**Foldable GPS camera quadcopter: product brief**

**Who it is for**
- Walkers and families who want aerial film without a licence course or a case to carry.
- We sell it under our own brand; a contract maker builds it.

**Use**
- Films in 4K, from a level view to straight down, turning through that range within 2 s. Live picture on a phone.
- Holds position outdoors by GPS, and low over the ground indoors.
- Opens and folds by hand. Nothing may fold by itself in flight.
- The owner changes a propeller with one small screwdriver.

**Targets**
- Folded: fits a pouch of 175 x 150 x 60 mm.
- Take-off mass below 250 g (EU class C0).
- Hover: 0.46 h on one battery, at 35 W and 7.4 V.
- Lifts a further 10 g fixed under the belly.
- Landing at 1 m/s: 7.5 N on any one foot.
- Sideways knock on any one motor, ready to fly: 26 N.

**Battery**
- Swapped without tools, and impossible to insert upside down.
- Charges outside the craft from the USB Micro-B leads we already pack, 5 V and 1 A.

**Environment**
- Dry weather, 0 to 40 °C, take-off from grass and dusty paths.

**Volume and cost**
- 100,000 a year.
- Cost ex works: 60 euros at most, for a shelf price of 199 euros.

**The maker**
- A moulder and assembler of small consumer electronics.
- The tooling budget covers 28 moulds.
- Assembly is by hand with powered screwdrivers. Nothing may be soldered once boards or cells are in their housings.

# The design

**What the limits settle first**

At 250 g each rotor carries 0.25 × 9.81 / 4 = 0.61 N in hover. The pouch limits the arms, the arms limit the propellers, and the propellers decide whether 35 W is enough. The worst loads fall on the hinges. A foot stands 54.9 mm from its hinge axis, so 7.5 N gives 0.41 N·m. A knock of 26 N at the motor, 53.5 mm out, gives 1.39 N·m against the open stop.

**Getting the rotors into the pouch**

Open, the propeller discs span 304 mm. With fixed arms and only the blades folded, the motor pods would still be 207 mm across, against 150 mm allowed. So the arms fold too.

One way is to tuck the rear arms under the body on slanted hinges. Front and rear would then need their own arm halves and hinge covers: six more moulds, or 30 in all, which is over the budget. I use four upright hinges instead. The front arms fold rearward by 118° and the rear ones forward by 135°, beside a narrowed waist. Pods of 21.2 mm come to rest 21.6 mm apart, centre to centre. One arm serves front left and rear right, and its mirror image serves the other two.

Folded, the craft is 155 mm long, 131 mm wide over the blades and 52 mm high.

**Propellers, motors and battery**

Each blade is 53.2 mm from pivot to tip. Laid back along the 53.5 mm arm, it ends beside the hinge. That gives a 118 mm propeller. A 90 mm one would need about 118/90 = 1.3 times the rotor power, some 45 W in all, and would hover for only 0.36 h.

Two 2.2 Ah lithium polymer cells in series hold 7.4 × 2.2 = 16.3 Wh, and 16.3 / 35 = 0.465 h. They already weigh 68 g, so a larger pair would break the mass limit.

The motors are bought 1405 outrunners that drive the propellers directly. They give 4 mN·m per ampere, so the controllers' 3.5 A limit allows 14 mN·m. Hover takes an estimated 6 mN·m, against 8 rated. Full thrust should be near 1.3 N per rotor, about twice the hover load.

Hubs, caps and blades are glass-filled nylon. At 14,000 rpm a blade of about 0.9 g with its centre 28 mm out pulls with 54 N, so its post, moulded with the cap, is also seated in the hub.

**The hinge: stop, click and wires**

The arm's root turns on a 6 mm post between the shoulder's upper cheek and a separate cover. Clamping the arms between the two body shells would save the covers, but all four arms would come loose whenever the body was opened.

The heel of the arm meets a block about 6.4 mm off the axis, so the knock becomes 1390 / 6.4 = 220 N. On about 8 mm² of the upper arm half that is some 27 MPa, below the roughly 40 MPa at which ABS yields. A lug on the cover hooks behind the block and ties it to the foot of the post.

A sprung acetal plunger, 6.5 mm from the axis, clicks into a notch at each end. Each notch lies 0.6 mm past its stop, so the plunger keeps pressing the arm home. With 10 N on a 30° flank this is 10 × 0.58 × 6.5 = 38 mN·m before play and friction. The driving motor's reaction presses the same way; a braked rotor pulls toward folding, with 14 mN·m at the full 3.5 A, and so does the air on the front arms in fast flight. The controllers therefore limit braking to 1 A, which is 4 mN·m.

Three motor wires and two lamp wires leave the arm beside the post and run through the hollow cover into the shoulder. A wave there stores the 10 mm that folding winds up.

**Everything hangs from the top shell**

At this volume the housings are injection moulded, the belly cover in polycarbonate and the others in ABS. The top shell, 1.2 mm thick, carries the upper cheeks, hinge posts, main board, GPS and camera. The lower shell is mainly 1.0 mm, to save mass, and holds the battery's guides. Soft feet push into the hollow legs.

**One tilt axis for the camera**

A three-axis gimbal would steady the picture better, but adds two drives and their mass to a craft with none to spare, and works against the 60 euros. I use one 2 g servo on the tilt axis and hang the bracket on four rubber grommets. Even 5 g acting at the lens face, 15 mm out, needs only 0.7 mN·m; the servo is rated at 15 mN·m. It turns at 60°/s.

**Battery drawer**

The pack slides into the tail between two rocker catches. Each pad takes 4 N to start and 7 N at full travel. Bevelled lower edges on the case and filled corners in the tunnel let it in one way up only. The lid leaves 2.2 mm over the cells for swelling. The charging board is inside the pack.

**Boards, cooling and leads**

The 70 x 38 mm main board lies over the battery, with a deck between them that keeps wires off the pack. The GPS and compass module faces up under the back; a flow camera looks down for indoor hold.

The video module gives off 1.5 W in the belly. A finned aluminium spreader reaches through the belly cover, with about 950 mm² below it. At an assumed 30 W/m²K in flight that is a rise of 53 K; a flat 24 x 18 mm plate would rise more than twice as far.

On a day of 40 °C the spreader thus reaches 93 °C. ABS bosses under it would soften at about that heat, and the bare fins would burn fingers. So the belly cover is of polycarbonate, which softens only near 140 °C, and a grille is moulded onto it. A bar runs under each fin, with a post at each end. More posts stand along the two sides, 4 mm apart: a finger 8 mm across sinks 0.5 mm between them, and the fin lies 1.3 mm behind their outer faces. The video module has a temperature sensor, by which it throttles itself.

Arm, GPS, video and servo leads plug into the main board. The video leads have enough length to be connected with the belly cover held away from the body.

**Assembly and service**

The top shell lies upside down. GPS and main board go in, then each arm with its cover and one pivot screw, then the leads, deck, camera and battery. The lower shell and belly cover close it. The cells are soldered to their board in the open and lowered into the case together; lid and tail are welded on. Propellers follow. Two screws from above release a propeller, and two more under its hub free the blades.

**Check against the brief**

- Pouch: met, 155 x 131 x 52 mm.
- Below 250 g: missed by the heaviest craft. I aimed at 229 g, but the pieces with wires and glue add up to an estimated 249.5 g, with a scatter of 2 to 3 g. At least 3.5 g must come out of the mouldings. Which walls can spare it has to be worked out, and their strength be tested again. First articles must be weighed. C0's limits of 19 m/s and 120 m height must also be set in the controller and tested.
- 0.46 h at 35 W and 7.4 V: missed with a landing reserve. The sum holds only down to an empty pack; any landing reserve shortens it. The craft lands itself with a tenth left, after 0.9 × 0.465 = 0.42 h; is that enough for the buyer? That 35 W suffices isn't shown either; the power in hover has to be measured.
- Extra 10 g: thrust is ample by estimate, to be tested. With it the craft leaves the 250 g class. The buyer has to say whether C0 must hold with the load; if so, a further 10 g must come out.
- Camera range and time: met by the servo's rating, 90° in 1.5 s. Picture steadiness is to be tested, since nothing corrects roll.
- 4K film, live picture and position hold: to be tested. The grille's nearest post stands 24° off the flow camera's axis, beyond the 21° that it sees.
- Folding by hand: met; at the notch's edge the plunger's 10.6 N take 10.6 × 0.58 × 6.5 = 40 mN·m, or 0.7 N at the motor before friction. Arms staying open: to be tested; play and friction cut the 38 mN·m to an estimated 20. Against it stand a braked rotor's 4 and, on a front arm at the class's top speed of 19 m/s, the air's estimated 0.2 N × 44 mm = 9, which makes 13 in all. Without the limit on braking it would be 23.
- Landing and knock: to be tested; only the stop's bearing pressure is worked out here.
- Propeller change: met, with one cross-head driver.
- Battery swap: met, without tools and one way up. Nothing ejects the pack; a thumb draws it by a ledge.
- USB charging: met, but 16.3 Wh at 5 W takes over three hours.
- 0 to 40 °C: missed at the warm end. The heat spreader could reach 93 °C in flight, and the video module more; both would run hotter still on the ground. The belly cover bears 93 °C and its grille keeps fingers off the fins. In still air, at an assumed 10 W/m²K, the full 1.5 W would be a rise of 158 K, to 198 °C, which the cover doesn't bear. There less than 0.95 W would keep the spreader below the cover's 140 °C, but the lower shell's ABS stands 0.4 mm from the outer fins and softens near 93 °C. So the module must throttle itself to 1.5 × 53 / 158 = 0.5 W, and a throttled module may no longer film in 4K. Even in flight that edge has no margin: the shell's opening must be widened. Cooling behind the grille has to be tested, in flight and on the ground, and the temperature at which the module throttles has to be found by trial. At 0 °C the cells give less charge, so flight time must be tested there.
- Grass and dust: to be tested. The grille under the fins hangs only 3.4 mm above the ground, and the vents are open.
- Moulds: met, 24 of 28.
- Soldering: met for the cells; the lamp wires must be soldered on before their boards go into the arms.
- Hand assembly: screwdrivers suffice except for the battery's welds, which need an ultrasonic welder; the maker must be asked for one.
- Cost: not costed; it has to be worked out against the 60 euros before release. The shared arms, the single tilt servo and one catch shape for both sides serve it.

The model below still lacks the lighter mouldings and the lower shell's wider opening. It can't be released without them.

design.py (build123d, millimetres) builds the pieces and their assembly, and ends with product, the parts list, where each made piece names the folder of its shop programs. Its other words: bodies: what moves as one, the first standing still; joins: how the copies of a body hold; joints: a tree, each at 0 in the pose drawn; stops: copies that meet at the end of a range; followers: pushed along until they touch; springs: their two ends; cables: drawn only; order: each copy with the way it comes from, and how far; show: about six seconds of the product at work; yearly: how many are made in a year; spec: the ratings, loads, sizes and flows of such a product; drives: what moves each axis; tools: tool points with their payload; balances: it walks, flies, swims or balances. Part 1 of 3:

FILE: design.py
import math
from functools import cache

from build123d import *


# ---- mouldings in general
WALL = 1.2  # top shell and shoulders
HULL_WALL = 1.0  # lower shell
THIN = 1.1  # arms, covers and camera
RIB = 1.0
DRAFT = math.tan(math.radians(1))
FINE_DRAFT = math.tan(math.radians(0.6))  # bosses, ribs and bores
SMALL, LARGE = 1.4, 1.7  # the two sizes of tapping screw
SCREWS = {SMALL: (1.1, 1.5, 3.1, 3.2), LARGE: (1.35, 1.9, 3.7, 3.7)}  # pilot, clearance, well for the head, boss
TIP_ROOM = 0.7  # under a screw's tip
LEAD = 0.3  # the least lead-in of a pin or a hole

# ---- body: x to the right, y to the nose
NOSE, TAIL, SPLIT, BELLY = 86.5, -50, 29.5, 12.5
BACK = [  # y, ridge x, ridge z, depth of the panel between the ridges, knee of the flank, how near the flank comes to its knee, half width
    (-52, 15, 46.9, -0.1, 39.5, 0.67, 27.5), (-31, 15, 48.9, -0.1, 41.3, 0.67, 28.5), (-10, 15, 50, -0.1, 42.4, 0.67, 29), (10, 15, 50.6, -0.1, 41, 0.8, 29.5),
    (30, 14.7, 50.6, 0.4, 41, 0.95, 29.9), (48, 14.5, 49.4, 1.1, 44.6, 0.95, 29.7), (62, 14.3, 47.5, 1.7, 45.6, 0.95, 28.2), (76, 13.8, 44.9, 2, 44, 0.95, 23.8), (88, 13.2, 42.3, 2.1, 37, 0.67, 18)]
RIDGE_FACE = 3
WAIST, WAIST_REAR, WAIST_FRONT, LEDGE_END, TAIL_HALF = 23.2, -31, 24, 25.5, 15.5
PLAN = [(TAIL_HALF, TAIL), (TAIL_HALF, -46), (WAIST, WAIST_REAR), (WAIST, WAIST_FRONT), (36, 41.5), (36, NOSE)]
HULL = [  # lower shell: z, rise of its inner face, share of the wall inward, half outline from tail to nose
    (SPLIT, 1, 1, [(19, TAIL), (24.3, WAIST_REAR), (24.3, LEDGE_END), (29.8, 33), (29.7, 48), (28.2, 62), (23.8, 76), (18.8, NOSE)]),
    (28.3, 0.5, 1, [(18.97, TAIL + 0.03), (24.25, WAIST_REAR), (24.25, LEDGE_END), (29.6, 33), (29.5, 48), (28, 62), (23.65, 76), (18.7, 86.4)]),
    (24, 0.55, 1, [(18.9, TAIL + 0.1), (23.9, WAIST_REAR), (23.9, LEDGE_END), (24.4, 33), (25, 48), (25, 62), (22.3, 75), (17, 85.3)]),
    (15.5, 0.6, 1, [(18.7, TAIL + 0.25), (23.1, WAIST_REAR), (23.1, LEDGE_END), (23.1, 33), (23.1, 48), (22.6, 61), (19.6, 72), (15.6, 79)]),
    (BELLY, 1, 0.5, [(17.5, TAIL + 0.3), (20.2, WAIST_REAR), (20.2, LEDGE_END), (20.2, 33), (20.2, 48), (19.8, 59), (17.3, 67), (14.4, 72)])]
VENT_X, VENT_Y, VENT_PITCH, VENT_LENGTH, VENT_FLOORS = 19.2, 1, 13.6, 8.3, (45, 44.6, 43.9)
BUTTON_Y, BUTTON_R, BUTTON_SLIT, BUTTON_NECK, BUTTON_ROOT = 25.6, 5, 0.8, 4.2, 19.8
BUTTON_T, PLUNGER_Y, PLUNGER_GAP = 0.9, 28.3, 0.25
WELL_HALF, WELL_REAR, WELL_TOP, WELL_WALL_TOP = 11, 60, 38.3, 23.5  # the camera's opening in the nose
SHELL_SCREWS = [(19.3, 53), (19.3, -28.8)]  # on each side
FRAMES = [(34, 42.3, 40), (52.5, 41, SPLIT + 0.5)]  # ribs that carry the front shoulders across the back: y, lower edge in the middle and at the flanks
SHELL_SCREW_Z, SHELL_SCREW = 28, 6
LAP, LAP_Y, LAP_PLAY = 1, (-24.5, 22.5), 0.08  # along the waist the top shell's wall goes down into a rebate of the lower

# ---- shoulders and arms: s along the arm from its pivot, t toward the side it folds to
FRONT_PIVOT, FRONT_SWEEP, FRONT_FOLD = (47.5, 57), 35, 118
REAR_PIVOT, REAR_SWEEP, REAR_FOLD = (47.5, -59.3), -32, 135
FORK_R, FORK_LOW, FORK_ROOF, FORK_TOP, FORK_EDGE = 9.1, 26.5, 37.25, 40.6, 1.1
FORK_LENGTH, FORK_FLARE = 46, 0.5
FRONT_ROOT = [(30.4, 10), (80, 10), (80, 90), (30.4, 90)]  # where each shoulder begins
REAR_ROOT = [(26, -26), (80, -26), (80, -90), (14, -90), (14, -59.2)]
NECK_STEP, NECK_TOP, BEAD, BEAD_RISE, BEAD_SIDE = 0.8, 39.2, 1.2, 0.5, 0.3
COVER_END, SEAM = -14, 0.15
STUB_SCREW = (-21.5, -4.5)
POST_D, POST_STEP, POST_TIP, POST_FOOT, POST_ROOT, PIVOT_PLAY, PIVOT_SCREW = 6, 32.3, 3.7, 29, 0.45, 0.22, 10
REST_ARC = (110, 195)  # where the cover carries the arm's root: the wires never come there
HEEL = -4
STOP_T, STOP_LENGTH, CHEEK_RIB, CHEEK_RIBS, CHEEK_RIB_PITCH = -5.6, 3, 0.9, 7, 2.2
ARM, ARM_HALF, ARM_TIP_HALF, ROOT_R = 53.5, 7.25, 6.7, 6.3
ARM_LOW, ARM_SPLIT, ARM_TOP = 29.6, 32, 37.1
GABLE_T, GABLE_TOP, GABLE_FROM = -2.3, 39.5, (7, 21.5)  # the ridge begins on a slant, to clear the fork
BEAM = [(HEEL, -ARM_HALF), (12, -ARM_HALF), (ARM, -ARM_TIP_HALF), (ARM, ARM_TIP_HALF), (10, ARM_HALF), (-0.5, 6), (HEEL, 0)]
BEAM_SCREW, BEAM_RIBS = 13, (0, 3.4)
ARM_SCREWS = [((BEAM_SCREW, 0), 30.9), ((ARM, -6.7), 28.7), ((ARM, 6.7), 28.7)]  # place and seat; two hold the leg to the pod
POD_R, POD_LOW, POD_TOP, POD_FOOT_R, CUP_R, POD_BLEND = 10.6, 27.4, 40.3, 10.1, 9.45, 0.6
LEG_TOP, LEG_TIP, LEG_END = (-2.2, 9.6, 4.3), (-1.7, 4.5, 3.2), 1.6  # inner s, outer s, half width, from the motor's axis
FOOT_S, FOOT_D, FOOT_STEM, FOOT_BARB = ARM + (LEG_TIP[0] + LEG_TIP[1]) / 2, 5.2, 2.6, 3.3
DETENT_R, DETENT_SIDE, DETENT_PLAY, DETENT_NOSE, DETENT_TRACK = 6.5, 4.4, 0.2, (3, 2.2), (5.4, 7)  # the nose's radius and width
NOTCH_DEPTH, NOTCH_FLANK, NOTCH_LEAD = 1.25, 30, 0.6  # the notch lies past the stop, so the plunger presses the arm onto it
DETENT_SPRING = dict(wire=0.5, outer=2.7, active_coils=6, free_length=6.3)
DETENT_GUIDE, DETENT_SPARE, DETENT_STROKE = 32.5, 0.5, 0.95  # the guide's lower end, the plunger's way up to it when the arm is off, and its whole way
LAMP_S, LENS, LAMP_BOARD, LAMP_Z, LAMP_PEGS = 25, (8, 3.6), (13, 5.6, 0.8), 32.9, 9.6
LAMP_PADS = {"+5V": (-2, -1.3), "RETURN": (-2, 1.3)}
WIRE_D, LAMP_WIRE_D, CLAMP_AT, CLAMP_PAD = 0.8, 0.5, (14, -4.5), (4, 3, 4)  # a foam pad, squeezed by a quarter, clamps the wires against a rib
WIRE_Z = ARM_LOW + THIN + 0.75 * CLAMP_PAD[2] + WIRE_D / 2

# ---- motors and propellers
MOTOR_Z, MOTOR_HEIGHT, BELL_D, BASE_D, BASE_T = ARM_SPLIT + WALL, 12, 18.3, 16, 2
STATOR_D, STATOR_Z, STACK, TEETH, MAGNETS = 14, 3.6, 5, 9, 12  # size 1405
SHAFT_D, BEARING_D, BEARING_W, BEARING_Z, TUBE_D = 2, 5, 2.5, (0.8, 6.7), 6.2  # MR52ZZ bearings
MOTOR_PCD, HUB_PCD, MOTOR_SCREW = 9, 10, 1.6  # M1.6
RING_Z, RING_T, RING_LINE, LID_Z = (3, 11.5), 0.7, 10.1, 9.8
MOTOR_SEAT, LEAD_NOTCH, MOTOR_KEY = 1.4, 3.6, (2, 0.5)  # a step in the cup centres the base, and a key in the leads' notch clocks it
HUB_Z = MOTOR_Z + MOTOR_HEIGHT
HUB_D, HUB_RIM, HUB_EARS, HUB_FLOOR, HUB_SEAT = 17.6, 1.4, 2.1, 0.8, 2.7
BLADE_PIVOT, EYE_R, EYE_T, BLADE_POST, BLADE_PLAY = 5.8, 2.85, 2.3, 3, 0.12
POST_SPIGOT, BLADE_SCREW_Z = 0.6, 1.3  # each blade's post is seated in the hub
BLADE_Z = HUB_Z + HUB_SEAT + BLADE_PLAY
CAP_Z, CAP_T, CAP_DIMPLE = BLADE_Z + EYE_T + BLADE_PLAY, 1.55, (3, 0.4)
BLADE = [  # radius, leading edge and its z, trailing edge and its z, thickness, camber
    (6.5, 2.7, 49.2, -2.7, 49.2, 2.1, 0), (9.5, 3.6, 49.4, -3.2, 48.9, 1.9, 0.1), (12, 5.6, 49.8, -4.7, 48.3, 1.6, 0.3), (15, 6.9, 50.1, -6.4, 47.6, 1.4, 0.5),
    (19, 7.4, 50.2, -7.5, 46.6, 1.25, 0.7), (24, 7.2, 50.2, -7.8, 46.2, 1.15, 0.8), (32, 6.4, 49.9, -7.3, 46.1, 1.1, 0.75), (40, 5.5, 49.5, -6.5, 46.2, 1.1, 0.6),
    (47, 4.8, 49.3, -5.7, 46.4, 1.05, 0.5), (53, 4.2, 49, -5.1, 46.6, 1, 0.4), (56, 3.6, 48.8, -4.8, 46.7, 1, 0.35)]
PROP_R, BLADE_FOLD, BLADE_SWING = 59, 90, (-103, 115)  # a blade swings back and forward until it meets the hub
BLADE_TIP = [(57.2, 2.9, 48.65, -4.7, 46.75, 0.95, 0.3), (58.3, 1.4, 48.35, -4.35, 46.85, 0.85, 0.15), (PROP_R, -1.2, 47.8, -3.5, 47.15, 0.6, 0.05)]
BLADE_NOSE, BLADE_EDGE = 0.2, 0.3  # the elliptic nose's share of the chord, and the trailing edge's thickness
BLADE_TAIL = 1  # the section stays full and closes over about three times this length, so that filled nylon reaches the edge

# ---- battery and its catches
PACK_HALF, PACK_LOW, PACK_LID, PACK_FRONT, PACK_WALL, PACK_PLAY = 15.5, 14, 35.2, 26.5, 1, 0.25
PACK_REAR, PACK_TOP, TUNNEL = TAIL - SEAM, PACK_LID + PACK_WALL, PACK_HALF + PACK_PLAY
PACK_KEY, PACK_NOSE, SILL = 2.4, 0.8, -48  # the case's lower edges are bevelled and the tunnel's corners filled, so that it goes in one way up; its nose has a lead-in all round
GUIDE_TOP = 18  # of the battery's guides and its stop
GRIP, GRIP_Y, GRIP_ROOM = (14, 1.5, 1.3), -47, 8  # a ledge under the case, which a thumb reaches by a notch in the belly
DIRECTOR, WELD_FILM = (0.5, 0.25), 0.1  # the ridge that melts in an ultrasonic weld: how wide it is and how far it sinks; the film that it leaves
CASE_RIM = PACK_LID - WELD_FILM
TAIL_PROFILE = [(PACK_REAR + 3, 11.4), (-56.3, 19.6, 7), (-57.3, 46.3, 6.8), (PACK_REAR + 3, 47.4)]
TAIL_INNER, TAIL_ROOF = 13.9, 45.3  # what fits into the tail's hollow
TAIL_WALL, TAIL_RIBS, TAIL_RIB_PITCH, TAIL_GROOVE, TAIL_RIB_TOP = 1.35, 18, 1.5, (0.7, 0.4), 21
CELL, CELL_REAR, CELL_TABS, TAB, TAB_SLOT = (28, 67, 9), -48.9, 9.5, (3.8, 0.2), (4, 0.6)  # 2.2 is left over the cells, 12 %, for their swelling
CELL_PAD, THERMISTOR, THERMISTOR_AT, THERMISTOR_PADS = (12, 5, 3), (3.8, 15, 0.5), (-9.5, 8), (2, 32.1)  # a pad on each end of the cells, which swell least; the pads' pitch and height
CHARGER_Y, CHARGER, CHARGER_Z, CHARGER_CORNER = 20, (28, 18.4, 1), 24.5, 2
BLADES_Z, BLADE_COUNT, BLADE_PITCH, SOCKET_BODY, SOCKET_FUNNEL = 30.6, 4, 3, (13, 5.4), 0.55  # the battery's blade connector
HOOK_GROOVE, HOOK_DEPTH = (22.2, 25), 1.3
CATCH_PIVOT, CATCH_Z, CATCH_T, CATCH_SWING, CATCH_POST = (19.1, 3), 21.3, 4.8, 5, 3.1
CATCH_PAD, CATCH_FACE, CATCH_RIBS, CATCH_PANEL, PANEL_FACE, PANEL_TOP = (-21, -9.5), 25.1, 6, (-24.5, -5.5), 23.45, 27.3
CATCH_ARM, HOOK_ARM, CATCH_BACK, CATCH_SEAT, CATCH_REST = (19.1, 21.7), (16.4, 19), 21.2, 17, 21.9
CATCH_SPRING, CATCH_SPRING_Y = dict(wire=0.4, outer=4, active_coils=3, free_length=6.45), sum(CATCH_PAD) / 2  # right behind the pad: 4 N at rest, 7 N pressed

# ---- electronics
BOARD, BOARD_Y, BOARD_Z, BOARD_SCREWS = (38, 70, 1), 9, 39.5, [(14.5, -10.5), (14.5, 20)]
BOARD_PILOTS, BOARD_PILOT, PILOT_FOOT = [BOARD_SCREWS[0], (-BOARD_SCREWS[1][0], BOARD_SCREWS[1][1])], 3.2, 38.9  # two of its bosses go through it and into the deck
DECK_Z, DECK_Y, DECK_TAPER, DECK_LIP, DECK_SCREW_Z = PACK_TOP + PACK_PLAY, (-47.5, 25), -30.5, 3.5, 37.9
DECK_WINDOW, DECK_WINDOW_Y = (22, 26), -1.5
SWITCH_Y, SWITCH_H, SWITCH_TRAVEL = 27.6, 5, 0.25
BAROMETER, FOAM = (-13, 11), (6, 6, 3)  # the foam hangs from the top shell, and its bare face lies on the sensor
POWER_PINS_Y = 32.8
CONNECTORS = {"Arm": (11.3, 6.1, 2), "GPS": (8, 4.25, 2.9), "Video": (6, 4.25, 2.9), "Servo": (5, 4.25, 2.9)}  # width, depth, thickness: Molex Pico-Lock 1.5 and JST SH 1.0
ARM_PITCH, PLUG_OUT, PLUG_GRIP = 1.5, 1.6, 0.03
ARM_POLES = ("A", "RETURN", "B", "+5V", "C")  # from pin 1: three phases, and the lamp's two between them
REAR_MOUTH, FRONT_MOUTH, GPS_MOUTH = (11.8, -23.5), (17, 32), (0, -23.3)
VIDEO_MOUTH, SERVO_MOUTH, COAX_AT = (-4.5, 40.5), (4.5, 40.5), (11.6, 41.3)
GPS, GPS_SEAT, GPS_TILT, TAPE_T = (18, 18, 6), (0, -38.5, 46.6), 5.5, 1
SLEEVE_D, WHIP_D, COAX_D = 3, 1, 0.8  # each aerial is a quarter-wave sleeve and a quarter-wave whip
VIDEO_AERIAL, VIDEO_SLEEVE, VIDEO_WHIP = (19, 45.8, 17.6), 12, 13  # upright in the lower shell
CONTROL_AERIAL, CONTROL_SLEEVE, CONTROL_WHIP, WHIP_BEND = (-20, 63, 41.3), 25, 29, (16, 3)  # across the nose, in the top shell; where its tip turns down, and the radius
HATCH, HATCH_Y, HATCH_LOW, OPENING, HATCH_SCREWS = (34.8, 31), 44, 10, (24.6, 27.4), [(14.7, 32), (14.7, 56)]
VIDEO, VIDEO_Y, VIDEO_SCREWS, SPREADER, SPREADER_Z, VIDEO_STANDOFF = (22, 18, 0.8), 48.2, 17, (23.8, 18, 1), 14.5, 1.8
FIN, FIN_PITCH, FIN_COUNT = (1, 9), 5.8, 3  # in the middle, and one more at each edge; they hang under the belly, inside the grille
GRILLE, GRILLE_PITCH, GRILLE_SIDE = (3.4, 4.9), 4.95, 13.2  # lower and upper face of the bars under the fins; pitch of the posts beside them, and how far out these reach
THERMAL_PAD = (10, 10, 1)  # the video module squeezes it by a fifth
FLOW_Y, FLOW_Z, FLOW_LENS, FLOW_BODY = 34.6, 13, 6, (7, 7, 2.6)

# ---- camera
TILT_Y, TILT_Z, TILT_RANGE = 69, 29.5, 90
CAMERA_HALF, CAMERA_R, CAMERA_FRONT, LENS_D, LENS_FACE, SENSOR_Y, SENSOR = 7.5, 7.5, 13.5, 8, 15, 3.2, (12, 11, 1.4)
SENSOR_SLOT, SENSOR_GRIP = 7, 0.04  # the slot's length, and how far the pads at its ends press into the board's edge
CAMERA_SCREWS, TRUNNION_D, SERVO_SQUARE = [(-3.1, 3.4), (-3.1, -3.4)], 3, 2.2
SERVO, SERVO_X, SERVO_SHAFT, SERVO_EAR_X, SERVO_HOLES = (13, 14, 6.4), 9.2, 3.2, 12.6, 17.2  # a 2 g servo: tall, long, thick; shaft from its end
SERVO_Y = TILT_Y + SERVO_SHAFT - SERVO[1] / 2
BRACKET_Z, BRACKET_T, CHEEK_X, GROMMETS = 37, 1.5, (-9.2, -7.9), [(11.5, 50), (4.3, 56.5)]
GROMMET_HOLE, GROMMET_BORE, GROMMET_D, GROMMET_FLANGE = 5, 3, 8, 1.5

UP = (Align.CENTER, Align.CENTER, Align.MIN)
DOWN = (Align.CENTER, Align.CENTER, Align.MAX)
CUT, KEEP = Mode.SUBTRACT, Mode.INTERSECT


# ======================================================================= shapes that mouldings are built from
def sides(points):
    """Each point on the right and on the left."""
    return [(side * x, y) for x, y in points for side in (1, -1)]


def whole(half):
    return [*half, *[(-p[0], *p[1:]) for p in half[::-1]]]


def oblong(x0, x1, y0, y1, *radius):
    return [(x0, y0, *radius), (x1, y0, *radius), (x1, y1, *radius), (x0, y1, *radius)]


def mitred(points, z, inset):
    """The corners of an outline, moved inward; each with its radius as start, middle and end of an arc."""
    spots = [Vector(p[0], p[1], z) for p in points]
    steps = list(zip(spots, spots[1:] + spots[:1]))
    ways = [(b - a).normalized() for a, b in steps]
    sense = math.copysign(1, sum(a.cross(b).Z for a, b in steps))
    inward = [Vector(-w.Y, w.X) * sense for w in ways]
    corners = []
    for k, p in enumerate(points):
        a, b = inward[k - 1], inward[k]
        tip = spots[k] + (a + b) * (inset / (1 + a.dot(b)))
        if len(p) > 2:
            convex = math.copysign(1, ways[k - 1].cross(ways[k]).Z * sense)
            r, half = max(p[2] - inset * convex, 0.2), math.acos(a.dot(b)) / 2
            reach = r * math.tan(half)
            corners.append((tip - ways[k - 1] * reach, tip + (a + b).normalized() * convex * r * (1 / math.cos(half) - 1), tip + ways[k] * reach))
        else:
            corners.append((tip,))
    return corners


def outline(points, z=0.0, inset=0.0):
    corners, edges = mitred(points, z, inset), []
    for corner, following in zip(corners, corners[1:] + corners[:1]):
        if len(corner) > 1:
            edges.append(Edge.make_three_point_arc(*corner))
        edges.append(Edge.make_line(corner[-1], following[0]))
    return Wire(edges)


def prism(points, *levels):
    """An outline raised through levels of (z, inset)."""
    faces = [Face(outline(points, *level)) for level in (levels[0], levels[-1])]
    rings = [mitred(points, *level) for level in levels]
    for low, high in zip(rings, rings[1:]):
        for k in range(len(points)):
            faces.append(Face(Wire.make_polygon([low[k - 1][-1], low[k][0], high[k][0], high[k - 1][-1]])))
            if len(low[k]) > 1:
                arc = Edge.make_three_point_arc(*low[k])
                faces.append(Face.revolve(Edge.make_line(low[k][0], high[k][0]), math.degrees(arc.length / arc.radius), Axis(arc.arc_center, arc.normal())))
    return Solid(Shell(faces))


def drafted(points, wide, narrow, inset=0.0, draft=DRAFT):
    """An outline that has its size at height wide, and draws in toward height narrow."""
    return prism(points, (wide, inset), (narrow, inset + abs(narrow - wide) * draft))


def straight(points, z0, z1, inset=0.0):
    return Solid.extrude(Face(outline(points, z0, inset)), (0, 0, z1 - z0))


def peg(at, d, tip, root, draft=FINE_DRAFT):
    """A round boss, or the core pin of a hole: d across at its tip, and growing toward its root."""
    base = Plane((*at, tip), x_dir=(1, 0, 0), z_dir=(0, 0, math.copysign(1, root - tip)))
    if not draft:
        return Solid.make_cylinder(d / 2, abs(root - tip), base)
    return Solid.make_cone(d / 2, d / 2 + abs(root - tip) * draft, abs(root - tip), base)


def spigot(at, d, tip, root, draft=FINE_DRAFT):
    """A peg with a lead-in at its tip."""
    shape = peg(at, d, tip, root, draft)
    return shape.chamfer(LEAD, None, shape.faces().sort_by(Axis.Z)[-(tip > root)].edges())


def funnel(at, d, mouth, inward, size=LEAD):
    """The lead-in of a hole d across, which goes up (1) or down (-1) from its mouth."""
    return peg(at, d - 0.2, mouth + inward * (size + 0.1), mouth - inward * 0.05, 1)


def fence(points, foot, top):
    """A low wall that guides a part in: its top is chamfered."""
    return prism(points, (foot, -abs(top - foot) * FINE_DRAFT), (top - math.copysign(LEAD, top - foot), 0), (top, LEAD))


def across(points, half):
    """An outline of (y, z), drawn out to both sides."""
    return Plane.YZ * straight(points, -half, half)


def eased(shape, end, radius):
    """With the edges of its top (-1) or bottom (0) rounded."""
    return shape.fillet(radius, shape.faces().sort_by(Axis.Z)[end].edges())


def pilot(at, size, seat, length, mouth):
    """The hole for a tapping screw that bears at height seat and enters at mouth."""
    return peg(at, SCREWS[size][0] - 0.05, seat + math.copysign(length + TIP_ROOM, mouth - seat), mouth - math.copysign(0.1, mouth - seat))


def tower(at, size, top, floor, wall=RIB):
    return peg(at, SCREWS[size][2] + 2 * wall, top, floor)


def screw_well(at, size, seat, top, outside):
    """The well for a screw's head, and the hole from there up to top."""
    return peg(at, SCREWS[size][2], seat, outside) + peg(at, SCREWS[size][1], top, seat - 0.1, 0)


def handed(shape, hand):
    return shape if hand > 0 else shape.mirror(Plane.XZ)


def paired(*shapes):
    return [*shapes, *[shape.mirror(Plane.YZ) for shape in shapes]]


# ======================================================================= top shell
FRONT_PLACE = Pos(*FRONT_PIVOT) * Rot(0, 0, FRONT_SWEEP)
REAR_PLACE = Pos(*REAR_PIVOT) * Rot(0, 0, REAR_SWEEP)
FORKS = [  # on the right: place, hand, fold, root, and how far its neck runs into the body
    (FRONT_PLACE, -1, FRONT_FOLD, FRONT_ROOT, oblong(25, 80, 10, 90)),
    (REAR_PLACE, 1, REAR_FOLD, REAR_ROOT, oblong(14.6, 80, -90, -26))]
FORK = [(FORK_R, -FORK_R, FORK_R - 0.15), (FORK_R, FORK_R, FORK_R - 0.15), (-FORK_LENGTH, FORK_R + FORK_FLARE), (-FORK_LENGTH, -FORK_R - FORK_FLARE)]
REAR_ROOM = [(12, TAIL + WALL), (18, TAIL + WALL), (18, -90), (80, -90), (80, -26), (12, -26)]


def evened(rows, count):
    """Rows at even steps of their first size, on smooth curves through the given ones."""
    first = [row[0] for row in rows]
    curves = [Edge.make_spline([(row[0], row[k]) for row in rows], parameters=first) for k in range(1, len(rows[0]))]
    steps = [first[0] + (first[-1] - first[0]) * k / (count - 1) for k in range(count)]
    return [(step, *[curve.geom_adaptor().Value(step).Y() for curve in curves]) for step in steps]


@cache
def back(wall):
    """The sculpted back: a panel between two ridges, and a rounded flank on each side."""
    sections = []
    for y, ridge_x, ridge_z, sunk, knee_z, full, half in evened(BACK, 21):
        mitre = math.tan(math.pi / 4 - math.atan2(ridge_z - knee_z, half - ridge_x) / 2)
        foot, knee, ridge = Vector(half - wall, y, SPLIT - 1 - wall), Vector(half - 0.5 - wall, y, knee_z - mitre * wall), Vector(ridge_x - 0.3 * wall, y, ridge_z - 1.1 * wall)
        right = [foot, foot + (knee - foot) * full, ridge + (knee - ridge) * full, ridge, Vector(ridge_x - RIDGE_FACE - 0.2 * wall, y, ridge_z - sunk - wall)]
        left = [Vector(-p.X, p.Y, p.Z) for p in right[::-1]]
        sections.append(Wire([Edge.make_bezier(*right[:4]), Edge.make_line(*right[3:]), Edge.make_line(right[4], left[0]), Edge.make_line(*left[:2]), Edge.make_bezier(*left[1:]), Edge.make_line(left[4], right[0])]))
    return Solid.make_loft(sections)


def vent_places():
    return [(VENT_Y - k * VENT_PITCH, z) for k, z in enumerate(VENT_FLOORS)]


def bead(place, root, end):
    """The bead round a shoulder's root, from the parting to the height end."""
    way = math.copysign(10, end - SPLIT)
    band = place * drafted(FORK, SPLIT, end, -BEAD_SIDE) & drafted(root, SPLIT, end + way) - drafted(root, end + 2 * way, SPLIT - way / 10, BEAD - 0.5)
    return max(band.solids(), key=lambda s: s.volume)


def shoulders(wall):
    """The right shoulders above the parting, each with the neck that joins it to the body; with wall, their rooms."""
    low, out = SPLIT - wall, []
    for place, hand, _, root, reach in FORKS:
        if wall:
            beam = place * drafted(FORK, low, FORK_TOP - wall, wall)
            reach = straight(reach if hand < 0 else REAR_ROOM, 20, 45, -wall * (hand < 0))
        else:
            beam = place * eased(drafted(FORK, low, FORK_TOP), -1, FORK_EDGE)
            out.append(bead(place, root, FORK_TOP + BEAD_RISE))
            reach = drafted(reach, low, 45)
        out += [beam & drafted(root, low, 45, wall) & reach, place * drafted(FORK, low, NECK_TOP - wall, wall + NECK_STEP) & reach]
    return out


@cache
def top_body(wall):
    """The top shell as one solid; with wall, the room inside it."""
    scoops = [drafted([(VENT_X, y), (25, y), (25, y + VENT_LENGTH + 4.2), (VENT_X, y + VENT_LENGTH)], 52, z - wall, -wall - 0.12) for y, z in vent_places()]
    with BuildPart() as body:
        add(back(wall))
        add(drafted(whole(PLAN), SPLIT - wall, 55, wall), mode=KEEP)
        add(paired(*scoops), mode=CUT)
        add(paired(*shoulders(wall)))
    return body.part


def fork_end(fold):
    """Where the folded arm meets the end of its fork's slot."""
    return ((FORK_R + 0.15) * math.cos(math.radians(fold)) - ARM_HALF) / math.sin(math.radians(fold))


def top_notches():
    """What is open from below through the top shell's walls: forks, battery tunnel and camera opening."""
    slots = []
    for place, hand, fold, *_ in FORKS:
        slot = [(12, -12), (12, 12), (fork_end(fold), 12), (fork_end(fold), 6), (HEEL, -3), (HEEL, -12)]
        slots.append(place * handed(drafted(slot, SPLIT - 1, FORK_ROOF, -0.06, FINE_DRAFT), hand))
    return [*paired(*slots),
            drafted(oblong(-TUNNEL, TUNNEL, TAIL - 4, TAIL + 8), SPLIT - 1, DECK_Z, -0.1),
            across([(TAIL - 0.4, DECK_Z - 0.1), (TAIL - 0.4, DECK_Z + 1.2), (TAIL + 0.9, DECK_Z - 0.1)], TUNNEL - 0.1),
            drafted(oblong(-TUNNEL, TUNNEL, TAIL - 5, TAIL - 0.05), SPLIT - 1, 44, -0.16, FINE_DRAFT),
            drafted(oblong(-WELL_HALF, WELL_HALF, NOSE - 4, NOSE + 3), SPLIT - 1, WELL_TOP)]


def fork_inside(fold):
    """Under a fork's upper cheek: ribs, the detent's track with its two notches, the pivot post and the block that stops the heel."""
    roof, half = FORK_TOP - WALL / 2, NOTCH_DEPTH / math.tan(math.radians(NOTCH_FLANK))
    with BuildPart() as inside:
        with BuildSketch(Plane.XY.offset(FORK_ROOF)):
            with Locations((fork_end(fold) - 1.5, 0)), GridLocations(1, CHEEK_RIB_PITCH, 1, CHEEK_RIBS):
                Rectangle(FORK_LENGTH, CHEEK_RIB, align=(Align.MIN, Align.CENTER))
            with Locations((HEEL, -FORK_R)):  # solid over the stop
                Rectangle(4 * STOP_LENGTH, FORK_R - CHEEK_RIB_PITCH, align=(Align.CENTER, Align.MIN))
            add(Face(outline(FORK, 0, WALL - 0.2)), mode=KEEP)
            add(Circle(DETENT_TRACK[1], mode=Mode.PRIVATE) - Circle(DETENT_TRACK[0], mode=Mode.PRIVATE))
        extrude(amount=roof - FORK_ROOF)
        for angle, past in ((0, -NOTCH_LEAD), (fold, NOTCH_LEAD)):
            with BuildSketch(Plane.YZ.rotated((0, 0, angle)).offset(DETENT_R)):
                Polygon((past - half, FORK_ROOF), (past + half, FORK_ROOF), (past, FORK_ROOF + NOTCH_DEPTH), align=None)
            extrude(amount=DETENT_NOSE[1] / 2 + DETENT_PLAY, both=True, mode=CUT)
        with BuildSketch(Plane.XZ):  # the post: two lead-ins, and a flare at its root
            tip, r = POST_TIP / 2, POST_D / 2
            Polygon((0, POST_FOOT), (tip - LEAD, POST_FOOT), (tip, POST_FOOT + LEAD), (tip + 0.02, POST_STEP - r + tip), (r, POST_STEP), (r + 0.05, FORK_ROOF - POST_ROOT),
                    (r + 0.05 + POST_ROOT, FORK_ROOF), (r + 0.1 + POST_ROOT, roof), (0, roof), align=None)
        revolve(axis=Axis.Z)
        add([pilot((0, 0), LARGE, POST_FOOT - RIB, PIVOT_SCREW, POST_FOOT), peg((0, 0), SCREWS[LARGE][1] - 0.1, POST_STEP + 0.7, POST_FOOT - 0.1)], mode=CUT)
        add(drafted(oblong(HEEL - STOP_LENGTH, HEEL, -FORK_R + WALL / 2, STOP_T), roof, SPLIT, -0.08, FINE_DRAFT))
    return inside.part


def stub_screw():
    return tuple((REAR_PLACE * Pos(*STUB_SCREW)).position)[:2]


GPS_PLACE = Pos(*GPS_SEAT) * Rot(GPS_TILT, 0, 0)


def saddle(along, d):
    """A rib with a notch from below, which holds the control aerial so far along it."""
    x, y, z = CONTROL_AERIAL
    r = d / 2 + 0.03
    notch = [(y - r - LEAD - 0.2, z - 1.7), (y + r + LEAD + 0.2, z - 1.7), (y + r, z - 1.2), (y + r, z + r, r - 0.02), (y - r, z + r, r - 0.02), (y - r, z - 1.2)]
    return drafted(oblong(x + along - RIB / 2, x + along + RIB / 2, y - r - WALL, y + r + WALL), z - 1.5, 52, 0, -FINE_DRAFT) - across(notch, 30)


def lap():
    """What the top shell has below its parting on the right: the tongue along the waist, and the piece of flank over the catch's pad."""
    over, low = (CATCH_PAD[0] - 0.2, CATCH_PAD[1] + 0.2), CATCH_Z + CATCH_T + 0.25
    return [fence(oblong(WAIST - WALL, WAIST, *LAP_Y), SPLIT, SPLIT - LAP),
            straight(oblong(WAIST - WALL + 0.05, PANEL_FACE - 0.05, *over), low, SPLIT), straight(oblong(WAIST - WALL / 2, WAIST + RIB, *over), PANEL_TOP, SPLIT)]


def make_top_shell():
    board_top = BOARD_Z + BOARD[2]
    grommet_top = BRACKET_Z + BRACKET_T + GROMMET_FLANGE
    grommet_low = BRACKET_Z - GROMMET_FLANGE
    with BuildPart() as bosses:
        add([peg(at, SCREWS[LARGE][3], SPLIT, 52) for at in sides(SHELL_SCREWS)])
        add(paired(drafted(oblong(SHELL_SCREWS[1][0], WAIST - 0.5, SHELL_SCREWS[1][1] - 1.2, SHELL_SCREWS[1][1] + 1.2), 50, SPLIT + 0.5, 0, FINE_DRAFT)))
        add([peg(at, SCREWS[SMALL][3], board_top, 52) for at in sides(BOARD_SCREWS)])
        add([peg(at, BOARD_PILOT + 1.2, board_top, 52) + spigot(at, BOARD_PILOT, PILOT_FOOT, board_top + 1, 0) for at in BOARD_PILOTS])
        add(peg(BAROMETER, FOAM[0] - 0.4, board_top + FOAM[2], 52) - peg(BAROMETER, FOAM[0] - 0.4 - 2 * RIB, 53, board_top))
        add([saddle(x, d) for x, d in ((3, SLEEVE_D), (CONTROL_SLEEVE - 3, SLEEVE_D), (CONTROL_SLEEVE + WHIP_BEND[0] - 3, WHIP_D))])
        add([peg(at, GROMMET_BORE + 1.4, grommet_top, 52) + peg(at, GROMMET_BORE - 0.08, grommet_low, grommet_top + 1) for at in sides(GROMMETS)])
        add(peg((0, PLUNGER_Y), 1.8, board_top + SWITCH_H + PLUNGER_GAP, 52))
        for y, middle, flank in FRAMES:
            faces = (y - CHEEK_RIB / 2, y + CHEEK_RIB / 2)
            add([drafted(oblong(-30, 30, *faces), middle, 52, 0, -FINE_DRAFT), *paired(drafted(oblong(BOARD[0] / 2 + 1, 30, *faces), flank, 52, 0, -FINE_DRAFT))])
        with Locations(GPS_PLACE):
            Box(GPS[0] + 0.6, GPS[1] + 0.6, 2, align=UP)
        side = GPS[0] / 2 + 0.15  # two fences set the compass square to the craft
        add(paired(fence(oblong(side, side + RIB, GPS_SEAT[1] - 6, GPS_SEAT[1] + 7), 52, GPS_SEAT[2] - 3.5)))
        add(back(WALL / 2), mode=KEEP)
        add([peg(at, SCREWS[LARGE][3], SPLIT, FORK_TOP - WALL / 2) for at in sides([stub_screw()])])
        add([pilot(at, LARGE, SHELL_SCREW_Z, SHELL_SCREW, SPLIT) for at in sides(SHELL_SCREWS + [stub_screw()])], mode=CUT)
        add([pilot(at, SMALL, DECK_SCREW_Z, 6, PILOT_FOOT) for at in sides(BOARD_SCREWS)], mode=CUT)
        add([pilot(at, SMALL, grommet_low, 5, grommet_low + 0.01) for at in sides(GROMMETS)], mode=CUT)
    with BuildPart() as shell:
        add(top_body(0))
        add(top_body(WALL), mode=CUT)
        add(straight(oblong(-BUTTON_R - 0.5, BUTTON_R + 0.5, BUTTON_ROOT - 3, BUTTON_Y + BUTTON_R + 0.5, 2), 47, 52) & back(BUTTON_T), mode=CUT)  # the button's spring
        add(bosses.part)
        add(top_notches(), mode=CUT)
        add(paired(*lap()))
        add(paired(straight([(WAIST - 0.6, WAIST_REAR), (WAIST + 0.3, WAIST_REAR - 0.2), (WAIST + 0.3, WAIST_REAR - 4.8), (WAIST - 2.6, WAIST_REAR - 3)], SPLIT, SPLIT + RIB)))  # it floors the nook ahead of each rear shoulder
        add(paired(*[place * handed(fork_inside(fold), hand) for place, hand, fold, *_ in FORKS]))
        # the air leaves by a slot at the back of each scoop
        add(paired(*[straight(oblong(VENT_X + 0.1, VENT_X + 1.1, y + 0.3, y + VENT_LENGTH - 0.3), z - 2, z + 0.2) for y, z in vent_places()]), mode=CUT)
        with BuildSketch(Plane.XY.offset(48.5)):  # the power button is a tongue of the shell
            with Locations((0, BUTTON_Y)):
                Circle(BUTTON_R)
            with Locations((0, BUTTON_ROOT)):
                Rectangle(BUTTON_NECK + 2 * BUTTON_SLIT, BUTTON_R, align=(Align.CENTER, Align.MIN))
                Rectangle(BUTTON_NECK, BUTTON_R, align=(Align.CENTER, Align.MIN), mode=CUT)
            with Locations((0, BUTTON_Y)):
                Circle(BUTTON_R - BUTTON_SLIT, mode=CUT)
        extrude(amount=3, mode=CUT)
    return shell.part


# ======================================================================= lower shell, fork covers and belly cover
def hull_level(half, z, inset):
    spots = [corner[0] for corner in mitred(whole(half), z, inset)]
    straights = [(0, 1), (1, 2), (2, 3), (7, 8), (12, 13), (13, 14), (14, 15), (15, 0)]
    edges = [Edge.make_line(spots[a], spots[b]) for a, b in straights]
    nose = [Edge.make_spline(spots[k:k + 5], parameters=[0, 1, 2, 3, 3.8]) if k < 8 else Edge.make_spline(spots[k:k + 5], parameters=[0, 0.8, 1.8, 2.8, 3.8]) for k in (3, 8)]
    return Wire([*edges[:3], nose[0], edges[3], nose[1], *edges[4:]])


def camera_well(wall):
    return drafted(oblong(-WELL_HALF, WELL_HALF, WELL_REAR, NOSE + 4, 1.5), 10, WELL_WALL_TOP if wall else SPLIT + 2, -1.25 * wall - 0.3, FINE_DRAFT)


@cache
def lower_body(wall):
    """The lower shell as one solid, with the stubs under the shoulders; with wall, the room inside it. The hull is thinner than the stubs."""
    top, skin = SPLIT + wall, wall * HULL_WALL / WALL
    with BuildPart() as body:
        add(Solid.make_loft([hull_level(half, z + rise * skin, share * skin) for z, rise, share, half in HULL], ruled=True))
        if wall:  # along the waist the wall grows thicker toward its rim, to carry the top shell's
            add(drafted(whole([(WAIST, TAIL - 5), (WAIST, WAIST_FRONT + 1), (36, 36), (36, NOSE + 5)]), SPLIT + 2, BELLY - 1, wall - 2 * FINE_DRAFT, FINE_DRAFT), mode=KEEP)
        for place, hand, _, root, reach in FORKS:
            stub = place * straight(oblong(-FORK_LENGTH - 1, COVER_END - SEAM + wall, -12, 12), 20, 35)
            reach = straight(oblong(22, 80, 10, 90) if hand < 0 else REAR_ROOM if wall else reach, 20, 35)
            beam = place * drafted(FORK, top, FORK_LOW + wall, wall, 2 * DRAFT) & drafted(root, top, 20, wall) & stub & reach
            neck = place * drafted(FORK, top, FORK_LOW + wall, wall + NECK_STEP, 2 * DRAFT) & stub & reach
            add(paired(beam, neck, *([] if wall else [bead(place, root, FORK_LOW) & stub])))
        add(camera_well(skin), mode=CUT)
    return body.part


def lower_notches():
    """What is open from above through the lower shell: the tunnel's mouth with its lead-in, the thumb's notch, the rebates and the catches' windows."""
    floor, grip_end = BELLY + HULL_WALL, GRIP_Y + GRIP[1] + GRIP_ROOM
    return [drafted(oblong(-TUNNEL, TUNNEL, TAIL - 5, SILL), SPLIT + 1, BELLY - 1, -0.2, FINE_DRAFT),
            across([(SILL - 0.1, floor - 0.7), (SILL + 0.7, floor + 0.1), (SILL - 0.1, floor + 0.1)], TUNNEL - PACK_KEY - 0.5),
            drafted(oblong(-GRIP[0] / 2 - 1, GRIP[0] / 2 + 1, TAIL - 3, grip_end, 3), floor + 0.2, BELLY - 0.5),
            *paired(straight(oblong(WAIST - WALL - 0.5, WAIST, *LAP_Y), SPLIT - LAP - 0.05, SPLIT + 1, -LAP_PLAY),
                    drafted(oblong(WAIST - WALL, 26, *CATCH_PAD), SPLIT + 1, CATCH_Z - 0.25, -0.35, FINE_DRAFT))]


def make_lower_shell():
    floor, seat, pivot_y = BELLY + HULL_WALL / 2, CATCH_Z - 0.1, CATCH_PIVOT[1]
    middle, cradle = CATCH_Z + CATCH_T / 2, CATCH_SPRING["outer"] / 2 + 0.2
    aerial, aerial_z = VIDEO_AERIAL[:2], VIDEO_AERIAL[2]
    rib = lambda x0, x1, y0, y1, top: drafted(oblong(x0, x1, y0, y1), floor, top, -(top - floor) * FINE_DRAFT, FINE_DRAFT)
    with BuildPart() as inside:
        add(paired(rib(TUNNEL, TUNNEL + RIB, TAIL, PACK_FRONT + WALL, GUIDE_TOP)))  # the battery's guides, its ramped runners, its key and its stop
        add(paired(Pos(10, 0) * across([(SILL + 1, floor), (SILL + 1, BELLY + HULL_WALL - 0.05), (SILL + 4, PACK_LOW), (PACK_FRONT + 0.5, PACK_LOW), (PACK_FRONT + 0.5, floor)], RIB / 2)))
        corner, leg = (TUNNEL + RIB, BELLY + 0.3), TUNNEL + RIB - (PACK_HALF - PACK_KEY + PACK_PLAY * math.sqrt(2)) + PACK_LOW - BELLY - 0.3
        add(paired(Plane.XZ * prism([(corner[0] - leg, corner[1]), corner, (corner[0], corner[1] + leg)], (-SILL, 0.5), (-SILL - 1.5, 0), (-SILL - 6, 0))))
        add(rib(-TUNNEL - RIB / 2, TUNNEL + RIB / 2, PACK_FRONT - 0.12, PACK_FRONT + RIB, GUIDE_TOP))
        add(paired(rib(TUNNEL + 0.2, 25, pivot_y - WALL / 2, pivot_y + WALL / 2, seat), spigot(CATCH_PIVOT, CATCH_POST, CATCH_Z + CATCH_T + 0.15, floor)))
        add(paired(rib(TUNNEL - 0.02, CATCH_SEAT - 0.03, CATCH_SPRING_Y - cradle - 0.5, CATCH_SPRING_Y + cradle + 0.5, middle + cradle),  # the spring's seat, and its bed
                   rib(TUNNEL + 0.2, CATCH_SEAT + 2, CATCH_SPRING_Y - WALL / 2, CATCH_SPRING_Y + WALL / 2, middle - cradle + 0.15)))
        for y in (CATCH_SPRING_Y - cradle - WALL, CATCH_SPRING_Y + cradle):  # the catch is pressed against these, which flank the spring and are tied to the wall
            stop_x = CATCH_BACK - (pivot_y - y) * math.tan(math.radians(CATCH_SWING))
            add(paired(rib(TUNNEL + 0.05, stop_x, y, y + WALL, middle + 1), rib(TUNNEL + 0.2, 25, y + 0.05, y + WALL - 0.05, seat - 0.4)))
        add([tower(at, LARGE, SPLIT, floor, THIN) for at in sides(SHELL_SCREWS + [stub_screw()])])
        add(paired(*[rib(x, 25, y - 1.5, y + 1.5, 24) for x, y in SHELL_SCREWS]))
        add([peg(at, SCREWS[SMALL][3], BELLY + 4.5, floor) for at in sides(HATCH_SCREWS)])
        add(peg(aerial, SLEEVE_D + 2 * WALL, aerial_z + 5, floor))
        add([peg(aerial, SLEEVE_D + 0.06, aerial_z, aerial_z + 6), funnel(aerial, SLEEVE_D + 0.16, aerial_z + 5, -1)], mode=CUT)
        add(drafted(oblong(aerial[0] - 4, aerial[0] + 0.8, aerial[1] - 0.7, aerial[1] + 0.7), aerial_z + 6, BELLY + HULL_WALL, 0, FINE_DRAFT), mode=CUT)  # a slit for its lead
        add(lower_body(WALL / 2), mode=KEEP)
    with BuildPart() as shell:
        add(lower_body(0))
        add(lower_body(WALL), mode=CUT)
        add(inside.part)
        add(lower_notches(), mode=CUT)
        add(paired(drafted(oblong(PANEL_FACE, 27, *CATCH_PANEL), BELLY, PANEL_TOP, -0.2, FINE_DRAFT)), mode=CUT)  # the sunk panel round each catch's pad
        add(straight(oblong(-OPENING[0] / 2, OPENING[0] / 2, HATCH_Y - OPENING[1] / 2, HATCH_Y + OPENING[1] / 2, 1), BELLY - 1, BELLY + WALL + 0.2), mode=CUT)
        add([screw_well(at, LARGE, SHELL_SCREW_Z, SPLIT + 1, BELLY - 1) for at in sides(SHELL_SCREWS + [stub_screw()])], mode=CUT)
        add([pilot(at, SMALL, BELLY - WALL, 4, BELLY) for at in sides(HATCH_SCREWS)], mode=CUT)
        add([pilot(at, SMALL, CATCH_Z + CATCH_T + 0.15, 5, CATCH_Z + CATCH_T + 0.14) for at in sides([CATCH_PIVOT])], mode=CUT)
    return shell.part


def cover_body(wall):
    body = drafted(FORK, SPLIT + wall, FORK_LOW + wall, wall, 2 * DRAFT)
    return (body if wall else eased(body, 0, FORK_EDGE)) & straight(oblong(COVER_END - wall, 12, -12, 12), 20, 35)


def make_fork_cover(hand):
    """The fork's lower cheek. The wires pass under the arm's root through its hollow, and wind round its smooth boss."""
    floor, boss_top = FORK_LOW + WALL, ARM_LOW + RIB
    with BuildPart() as cover:
        add(cover_body(0))
        add(cover_body(WALL), mode=CUT)
        with BuildSketch(Plane.XZ.rotated((0, 0, REST_ARC[0]))):  # the arm rests on this arc and on the rim
            with Locations((ROOT_R, floor - 0.1)):
                Rectangle(WALL, SPLIT - floor + 0.1, align=(Align.MAX, Align.MIN))
        revolve(axis=Axis.Z, revolution_arc=REST_ARC[1] - REST_ARC[0])
        add(tower((0, 0), LARGE, boss_top, floor - 0.1))
        add([peg((0, 0), POST_TIP + 0.1, POST_FOOT, boss_top + 1, 0), funnel((0, 0), POST_TIP + 0.1, boss_top, -1)], mode=CUT)
        add(screw_well((0, 0), LARGE, POST_FOOT - RIB, SPLIT, FORK_LOW - 1), mode=CUT)
        with BuildSketch(Plane.XZ.offset(-1)):  # a tab that the lower shell shuts in
            Polygon((COVER_END + 2, floor - 0.1), (COVER_END + 2, floor + 0.1 + WALL), (COVER_END - 2, floor + 0.1 + WALL), (COVER_END - 2, floor + 0.1), (COVER_END, floor + 0.1), (COVER_END, floor - 0.1), align=None)
        extrude(amount=-4)
        lug = (COVER_END + 2.5, HEEL - STOP_LENGTH - 0.12)  # it hooks behind the stop, which ties the post's foot to the shoulder
        add(straight(oblong(*lug, -FORK_R + WALL / 2, STOP_T - 0.3), floor - 0.1, SPLIT))
        add(straight(oblong(*lug, -FORK_R + WALL + 0.1, STOP_T - 0.3), SPLIT, SPLIT + 2.5))
    return handed(cover.part, hand)


def hatch_body(wall):
    plan = oblong(-HATCH[0] / 2, HATCH[0] / 2, HATCH_Y - HATCH[1] / 2, HATCH_Y + HATCH[1] / 2, 3)
    return drafted(plan, BELLY + wall, HATCH_LOW + wall, wall, 3 * DRAFT)

def make_belly_cover():
    floor, edge, end = HATCH_LOW + THIN / 2, (SPREADER[0] - FIN[0]) / 2, 2 * GRILLE_PITCH + 0.45
    fins = [(k - (FIN_COUNT - 1) / 2) * FIN_PITCH for k in range(FIN_COUNT)]
    with BuildPart() as cover:
        add(hatch_body(0))
        add(hatch_body(THIN), mode=CUT)
        add([tower(at, SMALL, BELLY, floor) for at in sides(HATCH_SCREWS)])
        add(paired(fence(oblong(OPENING[0] / 2 - 0.15 - RIB, OPENING[0] / 2 - 0.15, 33, 38), floor, BELLY + 1)))  # lips in the opening
        add([peg(at, SCREWS[SMALL][3], SPREADER_Z, floor) for at in sides([(VIDEO_SCREWS / 2, VIDEO_Y)])])
        add([fence(oblong(x - RIB / 2, x + RIB / 2, VIDEO_Y - end, VIDEO_Y + end), floor, GRILLE[0]) for x in (-edge, *fins, edge)])  # the grille: the windows' cores leave a bar under each fin
        add(paired(*[fence(oblong(edge - 0.2, GRILLE_SIDE, VIDEO_Y + k * GRILLE_PITCH - RIB / 2, VIDEO_Y + k * GRILLE_PITCH + RIB / 2), floor, GRILLE[0]) for k in range(-2, 3)]))  # and posts beside the outer fins
        add(peg((0, FLOW_Y), FLOW_LENS + 2 * RIB, FLOW_Z, floor))
        side = FLOW_BODY[0] / 2 + 0.08  # two fences set the flow camera square to the craft
        add(paired(fence(oblong(side, side + RIB, FLOW_Y - 2.5, FLOW_Y + 2.5), floor, FLOW_Z + 1.8)))
        add([peg((0, FLOW_Y), FLOW_LENS + 0.08, FLOW_Z + 0.01, HATCH_LOW - 1, 0), funnel((0, FLOW_Y), FLOW_LENS + 0.08, FLOW_Z, -1)], mode=CUT)
        add([screw_well(at, SMALL, BELLY - WALL, BELLY + 1, HATCH_LOW - 1) for at in sides(HATCH_SCREWS)], mode=CUT)
        add([pilot(at, SMALL, SPREADER_Z + SPREADER[2] + VIDEO_STANDOFF + VIDEO[2], 6, SPREADER_Z) for at in sides([(VIDEO_SCREWS / 2, VIDEO_Y)])], mode=CUT)
        for x, half in ((0, fins[-1] + FIN[0] / 2 + 0.25), (-edge, FIN[0] / 2 + 0.2), (edge, FIN[0] / 2 + 0.2)):  # windows for the heat spreader's fins, down to the grille's bars
            add(drafted(oblong(x - half, x + half, VIDEO_Y - SPREADER[1] / 2 - 0.3, VIDEO_Y + SPREADER[1] / 2 + 0.3), HATCH_LOW + THIN + 0.1, GRILLE[1], 0, FINE_DRAFT), mode=CUT)
    return cover.part


def deck_ramp():
    return across([(DECK_Y[0] - 1, DECK_Z - 0.2), (DECK_Y[0] - 1, DECK_Z + 0.7), (DECK_Y[0] + 3.5, DECK_Z - 0.2)], TUNNEL)


def make_battery_deck():  # the tunnel's roof, which keeps the wires off the battery
    with BuildPart() as deck:
        with BuildSketch(Plane.XY.offset(DECK_Z)):
            Polygon(*whole([(8, DECK_Y[0]), (TUNNEL + WALL, DECK_TAPER), (TUNNEL + WALL, DECK_Y[1])]), align=None)
            with Locations((0, DECK_WINDOW_Y)):  # no wires run here
                RectangleRounded(*DECK_WINDOW, 2, mode=CUT)
            with Locations((0, GPS_MOUTH[1] - 5)):  # it passes the GPS lead and its plug
                RectangleRounded(CONNECTORS["GPS"][0] + 2, 22, 2, mode=CUT)
            with Locations((0, DECK_Y[1])):  # and the battery plug's blades
                RectangleRounded(16, 20, 2, mode=CUT)
        extrude(amount=RIB)
        add(across([(DECK_Y[0], DECK_Z), (DECK_Y[0], DECK_Z + RIB + 0.5), (DECK_Y[0] + 2.5, DECK_Z + RIB), (DECK_Y[0] + 2.5, DECK_Z)], 8))  # its rear edge turns up like a ski
        add(deck_ramp(), mode=CUT)
        add(paired(drafted(oblong(TUNNEL, TUNNEL + WALL, DECK_TAPER, DECK_Y[1]), DECK_Z, DECK_Z - DECK_LIP, 0, FINE_DRAFT)))
        add([tower(at, SMALL, BOARD_Z, DECK_Z + RIB / 2) for at in sides(BOARD_SCREWS)])
        add([screw_well(at, SMALL, DECK_SCREW_Z, BOARD_Z + 1, DECK_Z - DECK_LIP - 1) for at in sides(BOARD_SCREWS)], mode=CUT)
        add([peg(at, BOARD_PILOT + 0.12, PILOT_FOOT - 0.1, BOARD_Z + 1, 0) for at in BOARD_PILOTS], mode=CUT)
    return deck.part


# ======================================================================= arms
def gable(wall):
    section = [(-ARM_HALF - 2, ARM_TOP - 1 - wall), (ARM_HALF + 4, ARM_TOP - 1 - wall), (GABLE_T, GABLE_TOP - wall * 1.08)]
    start = [(GABLE_FROM[0] - 1, -ARM_HALF - 1), (ARM + 6, -ARM_HALF - 1), (ARM + 6, ARM_HALF + 1), (GABLE_FROM[1] + 1, ARM_HALF + 1)]
    ramp = Plane(origin=(GABLE_FROM[0] + wall, -ARM_HALF, ARM_TOP - wall), x_dir=(GABLE_FROM[1] - GABLE_FROM[0], 2 * ARM_HALF, 0), z_dir=Vector(-2 * ARM_HALF, GABLE_FROM[1] - GABLE_FROM[0], 0).normalized() + Vector(0, 0, 1))
    roof = Plane.YZ * straight(section, 0, ARM) & straight(start, 30, 45, -4)
    return roof.split(ramp, Keep.BOTTOM)


def arm_top_body(wall):
    """The upper half of an arm without its pod; with wall, the room inside."""
    low = ARM_SPLIT - wall
    with BuildPart() as body:
        add(drafted(BEAM, low, ARM_TOP - wall, wall))
        add(gable(wall) & drafted(BEAM, low, 42, wall))
        add(peg((0, 0), 2 * (ROOT_R - wall - 0.1), ARM_TOP - wall, low, DRAFT))
    return body.part


def pod_ring(inset=0.0):
    return peg((ARM, 0), 2 * (POD_R - inset) - 0.18, POD_TOP, ARM_SPLIT)


def pod_blend():
    """The collar where the beam runs into the pod."""
    collar = peg((ARM, 0), 2 * POD_R - 0.2, POD_TOP - 0.4, POD_TOP - 0.4 - POD_BLEND, 1) + peg((ARM, 0), 2 * (POD_R + POD_BLEND) - 0.2, POD_TOP - 0.4 - POD_BLEND, ARM_SPLIT)
    return (collar & gable(-POD_BLEND * 0.6) + straight(BEAM, ARM_SPLIT - 1, ARM_TOP - 0.5, -2)) & drafted(BEAM, ARM_SPLIT, 42, -POD_BLEND / 2) - peg((ARM, 0), POD_R + CUP_R, 45, 30, 0) - arm_top_body(THIN / 2)


def wire_window():
    return drafted(oblong(ARM - POD_R - 1, ARM - BASE_D / 2 + 0.7, -2.2, 2.2), ARM_SPLIT - 1, MOTOR_Z + 2.3, 0, 3 * DRAFT)


def motor_screws():
    return [(ARM + MOTOR_PCD / 2 * math.cos(a), MOTOR_PCD / 2 * math.sin(a)) for a in (math.radians(45 + 90 * k) for k in range(4))]


DETENT_FOOT = ARM_LOW + THIN


def detent_plan(s):
    return oblong(s - DETENT_SIDE / 2, s + DETENT_SIDE / 2, -DETENT_SIDE / 2, DETENT_SIDE / 2, 1)


def detent_pocket():
    """The plunger's guide, with a lead-in from below."""
    play = -DETENT_PLAY / 2
    return prism(detent_plan(DETENT_R), (DETENT_GUIDE - 0.05, play - LEAD), (DETENT_GUIDE + LEAD, play - 0.04), (ARM_TOP + 0.5, play + 0.01))


def make_arm_top(hand):
    board_top = LAMP_Z + LAMP_BOARD[2]
    with BuildPart() as inside:
        add(peg((0, 0), POST_D + PIVOT_PLAY + 2 * RIB, ARM_SPLIT + 0.5, 42))
        add([drafted(oblong(2, LAMP_S - LAMP_BOARD[0] / 2 - 0.5, t - RIB / 2, t + RIB / 2), 42, ARM_SPLIT + 0.7, -0.08, FINE_DRAFT) for t in BEAM_RIBS])
        add(drafted(detent_plan(DETENT_R), 42, DETENT_GUIDE, -DETENT_PLAY / 2 - RIB, FINE_DRAFT))
        add([drafted(plan, 42, ARM_SPLIT + 1, -0.08, FINE_DRAFT) for plan in (oblong(HEEL, 5, -ARM_HALF, STOP_T + 0.3), oblong(-0.8, 0.8, -ARM_HALF, -POST_D / 2), oblong(2, 5, -3.1, 3.1))])  # they carry the heel's load to the bore
        add(drafted([(HEEL, -ARM_HALF), (BEAM_SCREW + 1, -ARM_HALF), (BEAM_SCREW - 2.5, STOP_T - 0.25), (HEEL, STOP_T - 0.25)], 42, ARM_SPLIT, -0.08, FINE_DRAFT))  # a thicker flank for a landing's load
        add([drafted(oblong(LAMP_S + s - 0.55, LAMP_S + s + 0.55, 0.9, 2.7), 42, board_top, -0.05, FINE_DRAFT) for s in (-LAMP_PEGS / 2, LAMP_PEGS / 2)])
        add(straight(oblong(BEAM_SCREW - WALL / 2, BEAM_SCREW + WALL / 2, -ARM_HALF, 0), WIRE_Z + 0.7 + LAMP_WIRE_D / 2, 42))
        add(arm_top_body(THIN / 2) + straight(oblong(-3, 42, -3.2, 3.2), 30, ARM_SPLIT), mode=KEEP)
    with BuildPart() as arm:
        add(arm_top_body(0))
        add(arm_top_body(THIN), mode=CUT)
        add([inside.part, pod_ring(), pod_blend()])
        add([peg(at, SCREWS[SMALL][3], seat + RIB, ARM_TOP - THIN / 2) for at, seat in ARM_SCREWS])
        chamfer(arm.faces().sort_by(Axis.Z)[-1].edges(), 0.3)
        add([peg((ARM, 0), 2 * CUP_R, MOTOR_Z + MOTOR_SEAT, POD_TOP + 1), peg((ARM, 0), BASE_D + 0.1, MOTOR_Z, POD_TOP), funnel((ARM, 0), BASE_D + 0.1, MOTOR_Z + MOTOR_SEAT, -1, 0.5)], mode=CUT)
        add(straight(oblong(ARM - BASE_D / 2 + 0.2, ARM - BASE_D / 2 + MOTOR_KEY[0], -LEAD_NOTCH / 2, LEAD_NOTCH / 2), MOTOR_Z - 0.5, MOTOR_Z + MOTOR_KEY[1], 0.08))
        add(wire_window(), mode=CUT)
        add([peg(at, MOTOR_SCREW + 0.2, MOTOR_Z + 1, ARM_SPLIT - 1, 0) for at in motor_screws()], mode=CUT)
        add(peg((ARM, 0), 4.4, MOTOR_Z + 1, ARM_SPLIT - 1, 0), mode=CUT)
        add([peg((0, 0), POST_D + PIVOT_PLAY, ARM_SPLIT, ARM_TOP + 1), funnel((0, 0), POST_D + PIVOT_PLAY + 0.1, ARM_TOP, -1, POST_ROOT)], mode=CUT)
        add(detent_pocket(), mode=CUT)
        add([pilot(at, SMALL, seat, 4, seat + RIB) for at, seat in ARM_SCREWS], mode=CUT)
    return handed(arm.part, hand)


def leg_level(size, z, inset):
    inner, outer, half = size
    return outline([(ARM + inner, -half, 1.4), (ARM + outer, -half, 0.7 * half), (ARM + outer, half, 0.7 * half), (ARM + inner, half, 1.4)], z, inset)
